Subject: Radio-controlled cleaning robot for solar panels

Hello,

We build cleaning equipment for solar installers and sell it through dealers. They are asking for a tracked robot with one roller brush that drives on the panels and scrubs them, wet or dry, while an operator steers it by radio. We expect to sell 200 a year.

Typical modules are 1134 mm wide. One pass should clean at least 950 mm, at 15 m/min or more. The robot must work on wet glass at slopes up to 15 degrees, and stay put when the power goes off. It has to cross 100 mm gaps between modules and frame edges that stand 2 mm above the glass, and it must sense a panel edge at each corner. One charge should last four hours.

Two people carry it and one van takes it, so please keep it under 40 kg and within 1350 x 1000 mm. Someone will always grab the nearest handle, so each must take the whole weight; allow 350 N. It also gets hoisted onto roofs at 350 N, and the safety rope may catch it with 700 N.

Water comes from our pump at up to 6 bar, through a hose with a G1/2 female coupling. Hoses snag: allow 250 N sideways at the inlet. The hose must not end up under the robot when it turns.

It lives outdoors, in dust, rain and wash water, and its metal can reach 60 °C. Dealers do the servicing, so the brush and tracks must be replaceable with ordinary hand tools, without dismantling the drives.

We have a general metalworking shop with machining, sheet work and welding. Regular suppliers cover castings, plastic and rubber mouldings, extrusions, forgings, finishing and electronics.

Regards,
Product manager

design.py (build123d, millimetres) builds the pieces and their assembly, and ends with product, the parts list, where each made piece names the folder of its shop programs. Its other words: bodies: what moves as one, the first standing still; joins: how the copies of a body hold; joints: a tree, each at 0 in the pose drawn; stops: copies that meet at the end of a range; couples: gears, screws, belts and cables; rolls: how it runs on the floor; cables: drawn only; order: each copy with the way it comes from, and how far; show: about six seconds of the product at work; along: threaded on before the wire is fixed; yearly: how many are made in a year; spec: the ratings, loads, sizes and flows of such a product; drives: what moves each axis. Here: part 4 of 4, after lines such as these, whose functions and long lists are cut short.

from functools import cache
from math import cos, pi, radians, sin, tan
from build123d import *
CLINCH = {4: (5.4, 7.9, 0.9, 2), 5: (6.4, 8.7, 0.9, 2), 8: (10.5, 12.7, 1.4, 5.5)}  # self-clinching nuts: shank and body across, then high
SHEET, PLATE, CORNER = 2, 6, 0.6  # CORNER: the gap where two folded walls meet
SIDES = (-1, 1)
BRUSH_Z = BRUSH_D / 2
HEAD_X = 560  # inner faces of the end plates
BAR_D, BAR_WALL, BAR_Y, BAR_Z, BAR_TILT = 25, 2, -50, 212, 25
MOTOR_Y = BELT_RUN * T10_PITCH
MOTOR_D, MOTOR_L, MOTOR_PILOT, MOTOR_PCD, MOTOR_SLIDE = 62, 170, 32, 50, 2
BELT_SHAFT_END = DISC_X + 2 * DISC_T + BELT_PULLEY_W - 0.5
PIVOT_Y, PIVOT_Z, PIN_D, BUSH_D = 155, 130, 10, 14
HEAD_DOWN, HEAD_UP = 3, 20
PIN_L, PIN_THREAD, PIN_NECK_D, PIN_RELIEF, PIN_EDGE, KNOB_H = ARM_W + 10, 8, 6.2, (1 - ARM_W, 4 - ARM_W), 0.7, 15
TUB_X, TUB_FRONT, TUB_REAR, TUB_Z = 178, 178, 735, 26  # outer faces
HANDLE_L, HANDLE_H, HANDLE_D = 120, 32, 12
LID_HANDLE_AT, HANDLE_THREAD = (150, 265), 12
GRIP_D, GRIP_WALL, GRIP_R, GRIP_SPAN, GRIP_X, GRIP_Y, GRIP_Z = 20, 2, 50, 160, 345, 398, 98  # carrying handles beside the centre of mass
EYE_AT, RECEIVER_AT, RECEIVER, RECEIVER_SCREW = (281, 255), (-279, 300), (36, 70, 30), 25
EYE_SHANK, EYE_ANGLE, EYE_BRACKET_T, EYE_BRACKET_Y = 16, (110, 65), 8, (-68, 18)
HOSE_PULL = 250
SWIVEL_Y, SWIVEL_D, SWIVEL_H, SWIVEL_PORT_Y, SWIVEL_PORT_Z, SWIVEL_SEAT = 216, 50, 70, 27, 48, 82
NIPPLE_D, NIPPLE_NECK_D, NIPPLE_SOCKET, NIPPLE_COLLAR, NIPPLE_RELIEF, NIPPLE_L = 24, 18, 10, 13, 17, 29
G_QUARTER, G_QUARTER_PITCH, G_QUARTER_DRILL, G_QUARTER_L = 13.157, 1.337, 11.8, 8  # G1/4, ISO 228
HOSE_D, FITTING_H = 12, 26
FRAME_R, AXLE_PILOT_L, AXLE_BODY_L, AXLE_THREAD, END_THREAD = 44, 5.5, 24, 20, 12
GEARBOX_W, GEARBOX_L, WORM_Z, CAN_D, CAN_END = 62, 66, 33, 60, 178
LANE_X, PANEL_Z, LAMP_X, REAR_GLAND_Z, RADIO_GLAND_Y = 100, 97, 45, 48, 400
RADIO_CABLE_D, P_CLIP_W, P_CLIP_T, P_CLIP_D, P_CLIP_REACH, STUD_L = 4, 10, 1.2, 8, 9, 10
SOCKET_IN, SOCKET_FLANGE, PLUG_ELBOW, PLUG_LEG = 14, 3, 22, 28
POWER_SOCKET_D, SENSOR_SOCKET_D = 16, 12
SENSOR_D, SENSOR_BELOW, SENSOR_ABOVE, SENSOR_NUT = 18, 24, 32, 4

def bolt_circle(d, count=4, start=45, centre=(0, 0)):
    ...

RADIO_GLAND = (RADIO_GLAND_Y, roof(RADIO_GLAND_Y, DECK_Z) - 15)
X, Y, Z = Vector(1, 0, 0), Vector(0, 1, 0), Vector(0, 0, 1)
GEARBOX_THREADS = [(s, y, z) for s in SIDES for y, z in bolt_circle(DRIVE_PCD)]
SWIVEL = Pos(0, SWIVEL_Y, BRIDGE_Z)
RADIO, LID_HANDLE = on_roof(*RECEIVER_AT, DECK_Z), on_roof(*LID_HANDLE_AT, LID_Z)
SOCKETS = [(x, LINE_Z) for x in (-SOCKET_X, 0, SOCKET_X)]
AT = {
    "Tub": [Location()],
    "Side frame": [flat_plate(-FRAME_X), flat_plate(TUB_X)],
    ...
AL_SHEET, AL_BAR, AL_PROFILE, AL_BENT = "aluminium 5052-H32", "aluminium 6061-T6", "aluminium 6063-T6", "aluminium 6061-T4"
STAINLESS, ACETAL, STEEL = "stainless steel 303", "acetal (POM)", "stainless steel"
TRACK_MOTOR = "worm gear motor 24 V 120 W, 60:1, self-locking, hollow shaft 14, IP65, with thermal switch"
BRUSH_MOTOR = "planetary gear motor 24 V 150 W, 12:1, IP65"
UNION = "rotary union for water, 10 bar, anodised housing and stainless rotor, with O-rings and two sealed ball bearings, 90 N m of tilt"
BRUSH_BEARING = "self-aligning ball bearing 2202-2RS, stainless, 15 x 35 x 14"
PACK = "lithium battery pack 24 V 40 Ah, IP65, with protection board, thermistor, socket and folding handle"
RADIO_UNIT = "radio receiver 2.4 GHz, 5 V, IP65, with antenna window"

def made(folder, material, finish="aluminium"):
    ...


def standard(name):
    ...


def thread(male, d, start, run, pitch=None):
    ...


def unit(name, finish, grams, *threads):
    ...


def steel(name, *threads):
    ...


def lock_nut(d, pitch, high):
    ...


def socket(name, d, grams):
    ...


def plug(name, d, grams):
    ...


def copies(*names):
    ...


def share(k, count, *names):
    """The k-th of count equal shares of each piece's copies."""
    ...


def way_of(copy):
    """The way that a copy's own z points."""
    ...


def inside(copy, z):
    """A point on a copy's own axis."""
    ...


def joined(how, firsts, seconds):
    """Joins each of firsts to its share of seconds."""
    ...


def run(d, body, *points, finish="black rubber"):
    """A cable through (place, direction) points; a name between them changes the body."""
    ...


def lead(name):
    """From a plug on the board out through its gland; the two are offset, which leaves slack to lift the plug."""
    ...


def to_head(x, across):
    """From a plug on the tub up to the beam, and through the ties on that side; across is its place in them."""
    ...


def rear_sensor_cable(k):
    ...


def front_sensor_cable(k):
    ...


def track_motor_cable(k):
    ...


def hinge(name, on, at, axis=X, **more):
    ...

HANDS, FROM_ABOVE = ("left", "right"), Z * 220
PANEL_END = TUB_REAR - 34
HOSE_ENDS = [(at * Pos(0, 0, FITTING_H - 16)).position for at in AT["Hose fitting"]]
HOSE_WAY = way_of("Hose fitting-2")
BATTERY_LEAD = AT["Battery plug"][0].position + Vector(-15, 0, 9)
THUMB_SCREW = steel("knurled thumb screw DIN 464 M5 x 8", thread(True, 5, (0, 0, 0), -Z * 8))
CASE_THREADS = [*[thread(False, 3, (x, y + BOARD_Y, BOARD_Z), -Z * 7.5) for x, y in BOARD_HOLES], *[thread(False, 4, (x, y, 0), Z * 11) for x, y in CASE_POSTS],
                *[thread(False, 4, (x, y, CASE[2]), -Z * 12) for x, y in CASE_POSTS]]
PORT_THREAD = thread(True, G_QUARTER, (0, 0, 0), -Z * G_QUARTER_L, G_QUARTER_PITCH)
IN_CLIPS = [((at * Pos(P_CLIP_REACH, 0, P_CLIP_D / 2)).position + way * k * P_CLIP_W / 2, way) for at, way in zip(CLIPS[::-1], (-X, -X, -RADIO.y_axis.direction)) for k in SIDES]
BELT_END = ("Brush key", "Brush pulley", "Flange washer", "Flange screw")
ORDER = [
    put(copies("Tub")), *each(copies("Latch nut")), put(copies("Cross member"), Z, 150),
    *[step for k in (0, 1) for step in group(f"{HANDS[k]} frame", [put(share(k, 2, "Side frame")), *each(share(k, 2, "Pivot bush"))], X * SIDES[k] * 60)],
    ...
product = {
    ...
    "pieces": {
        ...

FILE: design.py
        "Roller axle": made("roller_axle", STAINLESS, STEEL),
        "Axle washer": standard("ISO7089 M8"),
        "Axle screw": standard("ISO4762 M8x20"),
        "Road roller": made("road_roller", AL_BAR),
        "Roller bearing inner": standard("BEARING 6000"),
        "Roller bearing outer": standard("BEARING 6000"),
        "Guard spacer": made("guard_spacer", AL_BAR),
        "Left track guard": made("left_track_guard", AL_SHEET),
        "Right track guard": made("right_track_guard", AL_SHEET),
        "Nose plate": made("nose_plate", AL_SHEET),
        "Tail plate": made("tail_plate", AL_SHEET),
        "Skirt screw": standard("ISO7380 M5x8"),
        "Skirt nut": standard("CLINCH M5"),
        "Roller screw": standard("ISO7380 M5x35"),
        "Idler axle": made("idler_axle", STAINLESS, STEEL),
        "Slot nut": made("slot_nut", AL_BAR),
        "Idler": made("idler", AL_BAR),
        "Idler bearing inner": standard("BEARING 6002"),
        "Idler bearing outer": standard("BEARING 6002"),
        "Idler washer": steel("large washer ISO 7093 M8"),
        "Idler screw": standard("ISO4762 M8x90"),
        "Tension block": made("tension_block", AL_BAR),
        "Block screw": standard("ISO4762 M5x16"),
        "Jack screw": standard("ISO4017 M6x70"),
        "Jack nut": standard("ISO4032 M6"),
        "Track motor": unit(TRACK_MOTOR, "dark grey paint", 2100, *[thread(False, 5, (s * GEARBOX_W / 2, y, z), X * -s * 12) for s, y, z in GEARBOX_THREADS]),
        "Track motor output": unit(TRACK_MOTOR, STEEL, 110),
        "Drive housing": made("drive_housing", AL_BAR),
        "Drive screw": standard("ISO4762 M5x25"),
        "Drive bearing inner": standard("BEARING 6002"),
        "Drive bearing outer": standard("BEARING 6002"),
        "Lip seal": {**unit("radial shaft seal 20 x 32 x 7", "black rubber", 6), "material": "rubber NBR"},
        "Drive shaft": made("drive_shaft", STAINLESS, STEEL),
        "Shaft clip": standard("DIN6799 12"),
        "Drive key": steel("parallel key DIN 6885 A 5 x 5 x 20"),
        "Drive pulley": made("drive_pulley", AL_BAR),
        "Pulley washer": steel("large washer DIN 440 M6"),
        "Pulley screw": standard("ISO7380 M6x12"),
        "Track": {**unit("timing belt 60 T10 / 1280, K13 guide, welded endless, with wet-grip rubber tread", "black rubber", 800), "material": "rubber"},
        "Left deck": made("left_deck", AL_SHEET),
        "Right deck": made("right_deck", AL_SHEET),
        "Deck nut": standard("CLINCH M5"),
        "Deck screw": standard("ISO7380 M5x8"),
        "Bridge": made("bridge", AL_SHEET),
        "Bulkhead": made("bulkhead", AL_SHEET),
        "Bridge seal": {**unit("polyurethane sealant, one bead", "grey plastic", 1), "material": "rubber"},
        "Bridge screw": standard("ISO7380 M5x12"),
        "Long bridge screw": standard("ISO7380 M5x25"),
        "Bridge nut": standard("CLINCH M5"),
        "Swivel body": {**unit(UNION, "aluminium", 350, thread(False, G_QUARTER, (0, -SWIVEL_PORT_Y, SWIVEL_PORT_Z), Y * 10, G_QUARTER_PITCH)), "material": AL_BAR},
        "Swivel rotor": {**unit(UNION, STEEL, 330), "material": STAINLESS},
        "Swivel screw": standard("ISO4762 M5x12"),
        "Riser": made("riser", "stainless steel 304", STEEL),
        "Hose nipple": made("hose_nipple", "brass C360", "brass"),
        "Hose fitting": unit("push-in fitting G1/4 for 12 mm hose, with sealing ring", "black plastic", 26, PORT_THREAD),
        "Lid": made("lid", AL_SHEET, "#f5cd3c paint"),
        "Lid rib": made("lid_rib", AL_SHEET, "#f5cd3c paint"),
        "Front gasket": made("front_gasket", "foam", "black rubber"),
        "Rear gasket": made("rear_gasket", "foam", "black rubber"),
        "Lid latch": {**unit("stainless toggle latch with claw and safety catch, 600 N", STEEL, 30), "material": "stainless steel 304"},
        "Latch nut": standard("CLINCH M4"),
        "Latch screw": standard("ISO7380 M4x8"),
        "Handle": {**unit("bow handle, 120 between M5 feet", "black paint", 48, *[thread(False, 5, (0, s * HANDLE_L / 2, 0), Z * HANDLE_THREAD) for s in SIDES]), "material": AL_BAR},
        "Handle washer": steel("large washer ISO 7093 M5"),
        "Handle screw": standard("ISO7380 M5x16"),
        "Rope eye": steel("swivel eye bolt M8, 300 kg in any direction", thread(True, 8, (0, 0, 0), -Z * EYE_SHANK)),
        "Eye bracket": made("eye_bracket", AL_BAR),
        "Eye packer": made("eye_packer", AL_SHEET),
        "Eye nut": steel("self-clinching nut M8", thread(False, 8, (0, 0, -CLINCH[8][2]), Z * sum(CLINCH[8][2:]))),
        "Receiver": unit(RADIO_UNIT, "white plastic", 70, *[thread(False, 4, (0, s * RECEIVER_SCREW, 0), Z * 9) for s in SIDES]),
        "Receiver window": unit(RADIO_UNIT, "black plastic", 12),
        "Receiver button": unit(RADIO_UNIT, "black rubber", 1),
        "Receiver screw": standard("ISO7380 M4x8"),
        "Clip stud": standard("STUD M4x10"),
        "Cable clip": {**unit("rubber-lined stainless P-clip for 4 mm cable", STEEL, 2), "material": "stainless steel 304"},
        "Clip nut": standard("ISO10511 M4"),
        "Battery tray": made("battery_tray", AL_SHEET),
        "Tray nut": standard("CLINCH M5"),
        "Tray screw": standard("ISO7380 M5x8"),
        "Battery": unit(PACK, "#2b4f9e plastic", 6000),
        "Battery handle": unit(PACK, "black plastic", 40),
        "Battery plug": unit("keyed and latching battery plug, 2 poles, 60 A, IP67", "#e8b400 plastic", 20),
        "Battery strap": made("battery_strap", AL_SHEET),
        "Battery pad": made("battery_pad", "foam", "black rubber"),
        "Strap screw": THUMB_SCREW,
        "Control case": unit("enclosure 230 x 150, IP65, base", "light grey plastic", 320, *CASE_THREADS),
        "Case screw": standard("ISO7380 M4x10"),
        "Case lid": unit("enclosure 230 x 150, IP65, clear cover with its seal", "clear", 145),
        "Case lid screw": standard("ISO4762 M4x20"),
        "Controller board": made("controller_board", "FR4", "green plastic"),
        "Board screw": standard("ISO4762 M3x8"),
        "Power terminal": unit("XT60 board socket and keyed plug with angled hood, 2 poles, 30 A, 60 A peak", "#e8b400 plastic", 12),
        "Signal terminal": unit("pluggable terminal block, 3 poles, 3.81 mm, 8 A", "#3f9b54 plastic", 4),
        "Small gland": {"bought": "GLAND M12"},
        "Large gland": {"bought": "GLAND M16"},
        "Small gland nut": lock_nut(12, 1.5, 3),
        "Large gland nut": lock_nut(16, 1.5, 4),
        "Wall gland": {"bought": "GLAND M12"},
        "Gland nut": lock_nut(12, 1.5, 3),
        "Head socket": socket("keyed panel socket IP68, 2 poles, 25 A", POWER_SOCKET_D, 14),
        "Socket nut": lock_nut(16, 1.5, 4),
        "Head plug": plug("keyed angled plug IP68, 2 poles, 25 A, with clamp for 8 mm cable", POWER_SOCKET_D, 20),
        "Left sensor socket": socket("M12 panel socket, A-coded, IP67, 4 A", SENSOR_SOCKET_D, 10),
        "Left sensor plug": plug("M12 angled plug, A-coded, IP67, 4 A, with clamp for 5 mm cable", SENSOR_SOCKET_D, 14),
        "Right sensor socket": socket("M12 panel socket, B-coded, IP67, 4 A", SENSOR_SOCKET_D, 10),
        "Right sensor plug": plug("M12 angled plug, B-coded, IP67, 4 A, with clamp for 5 mm cable", SENSOR_SOCKET_D, 14),
        "Sensor socket nut": lock_nut(12, 1.5, 3),
        "Main switch": unit("rotary battery switch, 2 poles, 24 V 50 A, IP67, with booted terminals", "black plastic", 70, thread(True, 22, (0, 0, -SHEET), Z * 11, 1)),
        "Stop button": unit("latching emergency stop button 22 mm, 1 NC, 24 V 5 A, IP67, with sealed contact block", "red plastic", 45, thread(True, 22, (0, 0, 0), -Z * 16, 1)),
        "Lamp": unit("red LED signal lamp 22 mm, 24 V 0.5 W, IP67, with potted leads", "red plastic", 20, thread(True, 22, (0, 0, 0), -Z * 16, 1)),
        "Charging socket": unit("charging socket 22 mm, 2 poles, IP67, with tethered cap and 10 A fuse", "black plastic", 25, thread(True, 22, (0, 0, 0), -Z * 16, 1)),
        "Panel nut": lock_nut(22, 1, 4),
        "Sensor bracket": made("sensor_bracket", AL_SHEET),
        "Left rear bracket": made("left_rear_bracket", AL_SHEET),
        "Right rear bracket": made("right_rear_bracket", AL_SHEET),
        "Sensor shroud": made("sensor_shroud", AL_SHEET),
        "Shroud flap": made("shroud_flap", "rubber EPDM", "black rubber"),
        "Flap nut": standard("CLINCH M4"),
        "Flap washer": steel("large washer ISO 7093 M4"),
        "Flap screw": standard("ISO7380 M4x8"),
        "Front bracket screw": standard("TAPPING 4.2x13"),
        "Rear bracket screw": standard("ISO7380 M4x8"),
        "Bracket nut": standard("CLINCH M4"),
        "Edge sensor": unit("ultrasonic sensor M18 x 1, 30 to 300 mm, 24 V 0.5 W, NPN, IP67", "nickel", 40, thread(True, SENSOR_D, (0, 0, -SENSOR_BELOW), Z * (SENSOR_BELOW + 16), 1)),
        "Upper sensor nut": lock_nut(SENSOR_D, 1, SENSOR_NUT),
        "Lower sensor nut": lock_nut(SENSOR_D, 1, SENSOR_NUT),
        "Head arm": made("head_arm", AL_BAR),
        "Quick pin": made("quick_pin", STAINLESS, STEEL),
        "Pin nut": steel("knurled thumb nut DIN 467 M8, with locking patch", thread(False, PIN_THREAD, (0, 0, 0), Z * 8)),
        "Stop screw": standard("ISO4017 M6x40"),
        "Stop nut": standard("ISO4032 M6"),
        "Head beam": made("head_beam", AL_PROFILE),
        "Beam plug": made("beam_plug", AL_BAR),
        "Beam sleeve": made("beam_sleeve", AL_BAR),
        "Arm screw": standard("ISO4762 M6x40"),
        "Hood": {**made("hood", AL_SHEET), "inside": "black paint"},
        "Hood screw": standard("TAPPING 4.2x9.5"),
        "Cable tie": {**unit("screw-on mount with cable tie", "black plastic", 1), "material": "PA6"},
        "Tab nut": standard("CLINCH M4"),
        "Tab screw": standard("ISO7380 M4x10"),
        "Left end plate": made("left_end_plate", AL_BAR),
        "Right end plate": made("right_end_plate", AL_BAR),
        "Beam screw": standard("ISO7380 M5x20"),
        "Spray bar": made("spray_bar", AL_BAR),
        "Bar plug": made("bar_plug", AL_BAR),
        "Bar screw": standard("ISO7380 M6x16"),
        "Bar pin": steel("spring pin ISO 8752 3 x 10"),
        "Port boss": made("port_boss", AL_BAR),
        "Nozzle": {**unit("flat fan nozzle 110 degrees, 2 l/min at 3 bar: G1/4 body with sealing ring, tip and cap nut", "brass", 22, PORT_THREAD), "material": "brass C360"},
        "Brush core": made("brush_core", AL_PROFILE),
        "Core end": made("core_end", AL_BAR),
        "Bristle ring": {**unit("nylon bristle ring brush 160, flared to 30, square bore 30, filaments 0.25", "black plastic", 25), "material": "PA6"},
        "Ring spacer": made("ring_spacer", AL_PROFILE),
        "Stack washer": made("stack_washer", "foam", "black rubber"),
        "Stack plate": made("stack_plate", AL_SHEET),
        "Stack pin": steel("spring pin ISO 8752 4 x 50"),
        "Drive stub": made("drive_stub", STAINLESS, STEEL),
        "Idle stub": made("idle_stub", STAINLESS, STEEL),
        "Stub screw": standard("ISO4762 M5x16"),
        "Brush bearing inner": {**unit(BRUSH_BEARING, STEEL, 14), "material": "stainless steel 420"},
        "Brush bearing outer": {**unit(BRUSH_BEARING, STEEL, 44), "material": "stainless steel 420"},
        "Bearing housing": made("bearing_housing", AL_BAR),
        "Bearing cap": made("bearing_cap", AL_BAR),
        "Housing screw": standard("ISO4762 M4x10"),
        "Brush motor": unit(BRUSH_MOTOR, "black paint", 1440, *[thread(False, 5, (x, y, 0), -Z * 12) for x, y in bolt_circle(MOTOR_PCD, 4, 0)]),
        "Brush motor shaft": unit(BRUSH_MOTOR, STEEL, 60, thread(False, 5, (0, 0, BELT_SHAFT_END - HEAD_X), -Z * END_THREAD)),
        "Motor screw": standard("ISO4017 M5x16"),
        "Brush key": steel("parallel key DIN 6885 A 4 x 4 x 14"),
        "Brush pulley": {**unit("timing pulley T10, 16 teeth, flanged, bore 12 with keyway", "aluminium", 100), "material": AL_BAR},
        "Flange washer": steel("large washer ISO 7093 M5"),
        "Flange screw": standard("ISO7380 M5x12"),
        "Brush belt": {**unit("timing belt 20 T10 / 400", "black rubber", 38), "material": "rubber"},
        "Guard gasket": made("guard_gasket", "rubber EPDM", "black rubber"),
        "Belt guard": made("belt_guard", AL_BAR),
        "Guard screw": standard("ISO4762 M5x45"),
    },
    "bodies": {
        "chassis": copies("Tub"),
        **{f"{HANDS[k]} track": share(k, 2, "Drive shaft", "Drive pulley", "Drive key", "Shaft clip", "Drive bearing inner", "Pulley washer", "Pulley screw", "Track motor output") for k in (0, 1)},
        **{f"{HANDS[k]} idler": share(k, 2, "Idler", "Idler bearing outer") for k in (0, 1)},
        **{f"roller {k + 1}": share(k, 6, "Road roller", "Roller bearing outer") for k in range(6)},
        "head": [*copies("Head beam", "Head arm", "Quick pin", "Pin nut", "Stop screw", "Stop nut", "Arm screw", "Hood", "Hood screw", "Tab nut", "Tab screw", "Left end plate", "Right end plate",
                         "Beam screw", "Spray bar", "Bar plug", "Bar screw", "Port boss", "Nozzle", "Brush bearing outer", "Bearing housing", "Bearing cap", "Housing screw", "Brush motor",
                         "Motor screw", "Brush belt", "Guard gasket", "Belt guard", "Guard screw", "Front bracket screw", "Beam plug", "Beam sleeve", "Cable tie", "Bar pin",
                         "Sensor shroud", "Shroud flap", "Flap nut", "Flap washer", "Flap screw"), "Hose fitting-2",
                 *copies("Sensor bracket"), *share(0, 2, "Edge sensor", "Upper sensor nut", "Lower sensor nut")],
        "brush": copies("Brush core", "Core end", "Bristle ring", "Ring spacer", "Stack washer", "Stack plate", "Stack pin", "Drive stub", "Idle stub", "Stub screw", "Brush bearing inner")
                 + share(0, 2, *BELT_END),
        "brush motor": copies("Brush motor shaft") + share(1, 2, *BELT_END),
        "swivel": copies("Swivel rotor", "Riser", "Hose nipple"),
    },
    "joins": [
        # A clinch nut's knurl and undercut lock it in the sheet; its shank is drawn plain
        *joined("press", copies("Pivot bush"), copies("Side frame")),
        *joined("press", copies("Latch nut"), copies("Tub")),
        *[join for nut in ("Deck nut", "Skirt nut", "Bracket nut") for join in joined("press", copies(nut), copies("Left deck", "Right deck"))],
        *joined("press", copies("Clip stud"), copies("Left deck")),
        *joined("press", copies("Flap nut"), copies("Sensor shroud")),
        *joined("press", copies("Bridge nut"), copies("Bridge")),
        *joined("press", copies("Eye nut"), copies("Eye bracket")),
        *joined("press", copies("Tray nut"), copies("Battery tray")),
        *joined("press", copies("Tab nut"), copies("Hood")),
        *joined("press", copies("Drive bearing outer"), copies("Drive housing")),
        *joined("press", copies("Drive bearing inner"), copies("Drive shaft")),
        *joined("press", copies("Lip seal"), copies("Drive housing")),
        *joined("press", copies("Idler bearing outer"), copies("Idler")),
        *joined("press", copies("Roller bearing outer"), copies("Road roller")),
        *joined("press", ["Brush bearing outer-1"], copies("Bearing housing")),
        *joined("press", copies("Brush bearing inner"), copies("Drive stub", "Idle stub")),
        *joined("press", copies("Battery plug"), copies("Battery")),  # it latches, and is pulled by hand
        *joined("glue", copies("Front gasket", "Rear gasket"), copies("Lid")),
        *joined("glue", copies("Battery pad"), copies("Battery strap")),
        *[["Bridge seal-1", copy, "glue"] for copy in copies("Tub", "Bridge", "Bulkhead")],
        *joined("press", copies("Bar pin"), copies("Left end plate", "Right end plate")),
        *joined("press", copies("Stack pin"), copies("Core end")),
        *joined("weld", copies("Bar plug", "Port boss"), copies("Spray bar")),  # TIG, all round, like the next four
        *joined("weld", copies("Handle foot"), copies("Carrying handle")),
        *joined("weld", copies("Beam plug"), copies("Head beam")),
        *joined("weld", copies("Core end"), copies("Brush core")),
        *joined("weld", copies("Bulkhead"), copies("Bridge")),
        *joined("weld", copies("Lid rib"), copies("Lid")),  # TIG stitches
        *[join for plate in ("Nose plate", "Tail plate") for join in joined("weld", copies(plate), copies("Left track guard", "Right track guard"))],  # TIG, along the plate's end
        *joined("solder", copies("Hose nipple"), copies("Riser")),  # silver-brazed with a torch
        *joined("solder", copies("Power terminal", "Signal terminal"), copies("Controller board")),
        *joined("crimp", copies("Riser"), copies("Swivel rotor")),  # the rotor's nut drives a cutting ring into the tube, and can be undone
    ],
    "joints": [
        *[hinge(f"{HANDS[k]} track", "chassis", AT["Drive pulley"][k].position) for k in (0, 1)],
        # An idler's axle also slides TENSION in its slot; its jack screw and its own screw set it, so that is no joint
        *[hinge(f"{HANDS[k]} idler", "chassis", AT["Idler"][k].position) for k in (0, 1)],
        *[hinge(f"roller {k + 1}", "chassis", at.position) for k, at in enumerate(AT["Road roller"])],
        hinge("head", "chassis", (0, PIVOT_Y, PIVOT_Z), -X, range=[-HEAD_DOWN, HEAD_UP], holds_by="hand"),  # it lies on its stop screws, so the tracks carry it; lifted, it falls back on them
        hinge("brush", "head", (0, 0, BRUSH_Z)),
        hinge("brush motor", "head", (-HEAD_X, MOTOR_Y, BRUSH_Z)),
        hinge("swivel", "chassis", SWIVEL.position, Z),
    ],
    "stops": [
        {"joint": "head", "at": -HEAD_DOWN, "between": ["Stop screw-1", "Side frame-1"]},
        {"joint": "head", "at": HEAD_UP, "between": ["Head arm-1", "Side frame-1"]},
    ],
    "couples": [
        *[{"follows": f"{HANDS[k]} idler", "drive": f"{HANDS[k]} track", "between": share(k, 2, "Idler", "Drive pulley"), "belt": f"Track-{k + 1}"} for k in (0, 1)],
        *[{"follows": f"roller {k + 1}", "drive": f"{HANDS[k // 3]} track", "between": [f"Road roller-{k + 1}", f"Drive pulley-{k // 3 + 1}"], "belt": f"Track-{k // 3 + 1}"} for k in range(6)],
        {"follows": "brush motor", "drive": "brush", "between": ["Brush pulley-2", "Brush pulley-1"], "belt": "Brush belt-1"},
    ],
    "drives": [
        # 3120 rpm / 60 = 52 rpm, which is 20 m/min; 0.367 N m x 60 x 0.4 = 8.8 N m. The brake is the self-locking worm
        *[{"joint": f"{HANDS[k]} track", "by": share(k, 2, "Track motor", "Track motor output"), "rated": 8.5, "peak": 12, "speed": 312, "brake": True} for k in (0, 1)],
        # 3000 rpm / 12 = 250 rpm; 0.478 N m x 12 x 0.87 = 5 N m, and the belt is 1:1: 314 N at the peak, on 8 teeth that bear 690 N.
        # The controller's current limits set the peaks.
        {"joint": "brush", "by": copies("Brush motor", "Brush motor shaft"), "rated": 5, "peak": 8, "speed": 1500},
    ],
    "rolls": {"along": -Y, "wheels": [[f"{HANDS[k]} track", f"Drive pulley-{k + 1}"] for k in (0, 1)]},
    # Rails:   24 V, 30 A   battery > plug > 2 x 2.5 mm2 > main switch > J1 > fuse F1; through F2 (1 A) it feeds the converter, the relay coil, the sensors and the lamp
    #          24 V, 30 A   motor rail, from F1 through relay K1, which closes once a resistor has charged the rail; the stop button (J5) cuts both coil and resistor, and so all drives
    #          5 V, 1 A     converter U2; feeds the microcontroller U1 and the receiver
    #          29 V, 6 A    charger > charging socket with its fuse > 2 x 1 mm2 > the battery's side of the main switch
    # Motors:  left track   H-bridge with driver U3 > J2 > 2 x 1.5 mm2; 6.3 A rated, limited to 9 A
    #          right track  H-bridge with driver U4 > J3 > 2 x 1.5 mm2; the same
    #          brush        H-bridge of paired transistors with driver U5 > J4 > head socket and plug > 2 x 1.5 mm2; 8 A rated, limited to 13 A
    #          U1 reads each current, holds their sum to 30 A, and stops a drive by its heating (I2t): after 10 s at its limit, and never under its rating
    # Inputs:  front edge sensors J6, J7 by their coded M12 sockets, rear edge sensors J8, J9, receiver J10; each 3 x 0.25 mm2
    # Output:  lamp, a transistor > J11. There are no encoders, fans or electric brakes.
    # Each cable is drawn as its sheath, with both or all three leads inside, even in the control case where it is stripped; the last one is the water hose
    "cables": [
        run(9, "chassis", (BATTERY_LEAD, -X), (BATTERY_LEAD - X * 36, -X), ((-103, 483, 132), (0, 1, -0.4)), ((-102, 545, 110), (0, 1, -0.15)), ((-LANE_X, PANEL_END, PANEL_Z + 7), Y), finish="red rubber"),
        run(9, "chassis", *lead("battery"), ((-169, 359, 60), Y), ((-160, 450, 58), (0.3, 1, 0)), ((-105, 570, 60), (0.2, 1, 0.25)), ((-LANE_X, PANEL_END, PANEL_Z - 7), Y), finish="red rubber"),
        run(6, "chassis", ((-LAMP_X, 712, PANEL_Z - 10), -Z), ((-(LAMP_X + LANE_X) / 2, 712, 60), -X), ((-LANE_X, 712, PANEL_Z - 13.5), Z), finish="red rubber"),
        *[track_motor_cable(k) for k in (0, 1)],
        *[rear_sensor_cable(k) for k in (0, 1)],
        *[front_sensor_cable(k) for k in (0, 1)],
        *[run(d, "chassis", *lead(name), ((x, TUB_FRONT + SOCKET_IN, z), -Y)) for name, d, (x, z) in zip(("left front sensor", "brush motor", "right front sensor"), (5, 8, 5), SOCKETS)],
        run(8, "chassis", *to_head(0, -2.6), ((MOTOR_L - HEAD_X, MOTOR_Y, BRUSH_Z + 15), -X)),
        run(5, "chassis", *lead("stop button"), ((165, 359, 62), Y), ((154, 450, 62), (-0.3, 1, 0)), ((104, 570, 68), (-0.2, 1, 0.3)), ((LANE_X, PANEL_END, PANEL_Z), Y)),
        run(4, "chassis", *lead("lamp"), ((170, 338, 55), Y), ((161, 460, 51), (-0.3, 1, 0)), ((103, 585, 55), (-0.15, 1, 0.1)), ((LANE_X, 680, 68), Y),
            ((72, 712, 70), -X), ((LAMP_X, 712, PANEL_Z - 10), Z)),
        run(RADIO_CABLE_D, "chassis", *lead("receiver"), ((-154, 301, 78), Z), ((-148, 380, 158), (0, 1, 0.6)), ((-168, *RADIO_GLAND), -X), ((-TUB_X - SHEET - 22, *RADIO_GLAND), -X),
            *IN_CLIPS, ((RADIO * Pos(0, 15, -19)).position, -RADIO.y_axis.direction),
            ((RADIO * Pos(0, 0, -4)).position, way_of("Receiver-1"))),
        # Blue polyurethane hose from the swivel to the spray bar
        run(HOSE_D, "chassis", (HOSE_ENDS[0], -Y), (HOSE_ENDS[0] - Y * 18, -Y), ((-12, 100, 220), (0, -1, 0.6)),
            "head", ((-2, 10, BAR_Z + 62), (0.05, -1, 0)), (HOSE_ENDS[1] + HOSE_WAY * 16, -HOSE_WAY), (HOSE_ENDS[1], -HOSE_WAY), finish="#1f4fe0 plastic"),
    ],
    "order": ORDER,
    "show": [
        {"move": {"head": 14, "swivel": -70}, "seconds": 1},
        {"move": {"head": 0, "brush": 720}, "seconds": 1},
        {"move": {"roll": 600, "brush": 3420, "swivel": 90}, "seconds": 2, "steady": True},
        {"move": {"roll": 0, "brush": 6120, "swivel": 0}, "seconds": 2, "steady": True},
    ],
    "spec": {
        "grams": 32000,
        "volts": 24,
        "watts": 230,
        "run_hours": 4,
        "loads": [
            {"on": "Handle-1", "newtons": 350, "way": Z},  # lifted by the lid's handle
            {"on": "Rope eye-1", "newtons": 700, "way": Y},  # twice its weight, caught by the safety rope
            {"on": "Rope eye-1", "newtons": 350, "way": Z},  # hoisted onto the roof
            *[{"on": copy, "newtons": 350, "way": Z, "at": (s * GRIP_X, GRIP_Y, GRIP_Z)} for s, copy in zip(SIDES, copies("Carrying handle"))],  # the whole weight on one handle
            *[{"on": "Hose nipple-1", "newtons": HOSE_PULL, "way": way} for way in (X, Y)],  # a snagged hose
            *[{"in": copy, "bar": 6} for copy in copies("Riser", "Spray bar")],
        ],
        "mates": [["Hose nipple-1", "G1/2"]],
        "flows": [
            {"of": "water", "bar": 6, "bore": 7, "in": inside("Hose nipple-1", NIPPLE_L - 2), "out": inside("Hose fitting-1", FITTING_H - 2)},
            {"of": "water", "bar": 6, "bore": 1.2, "in": inside("Hose fitting-2", FITTING_H - 2), "out": inside("Nozzle-1", 12)},
        ],
    },
}
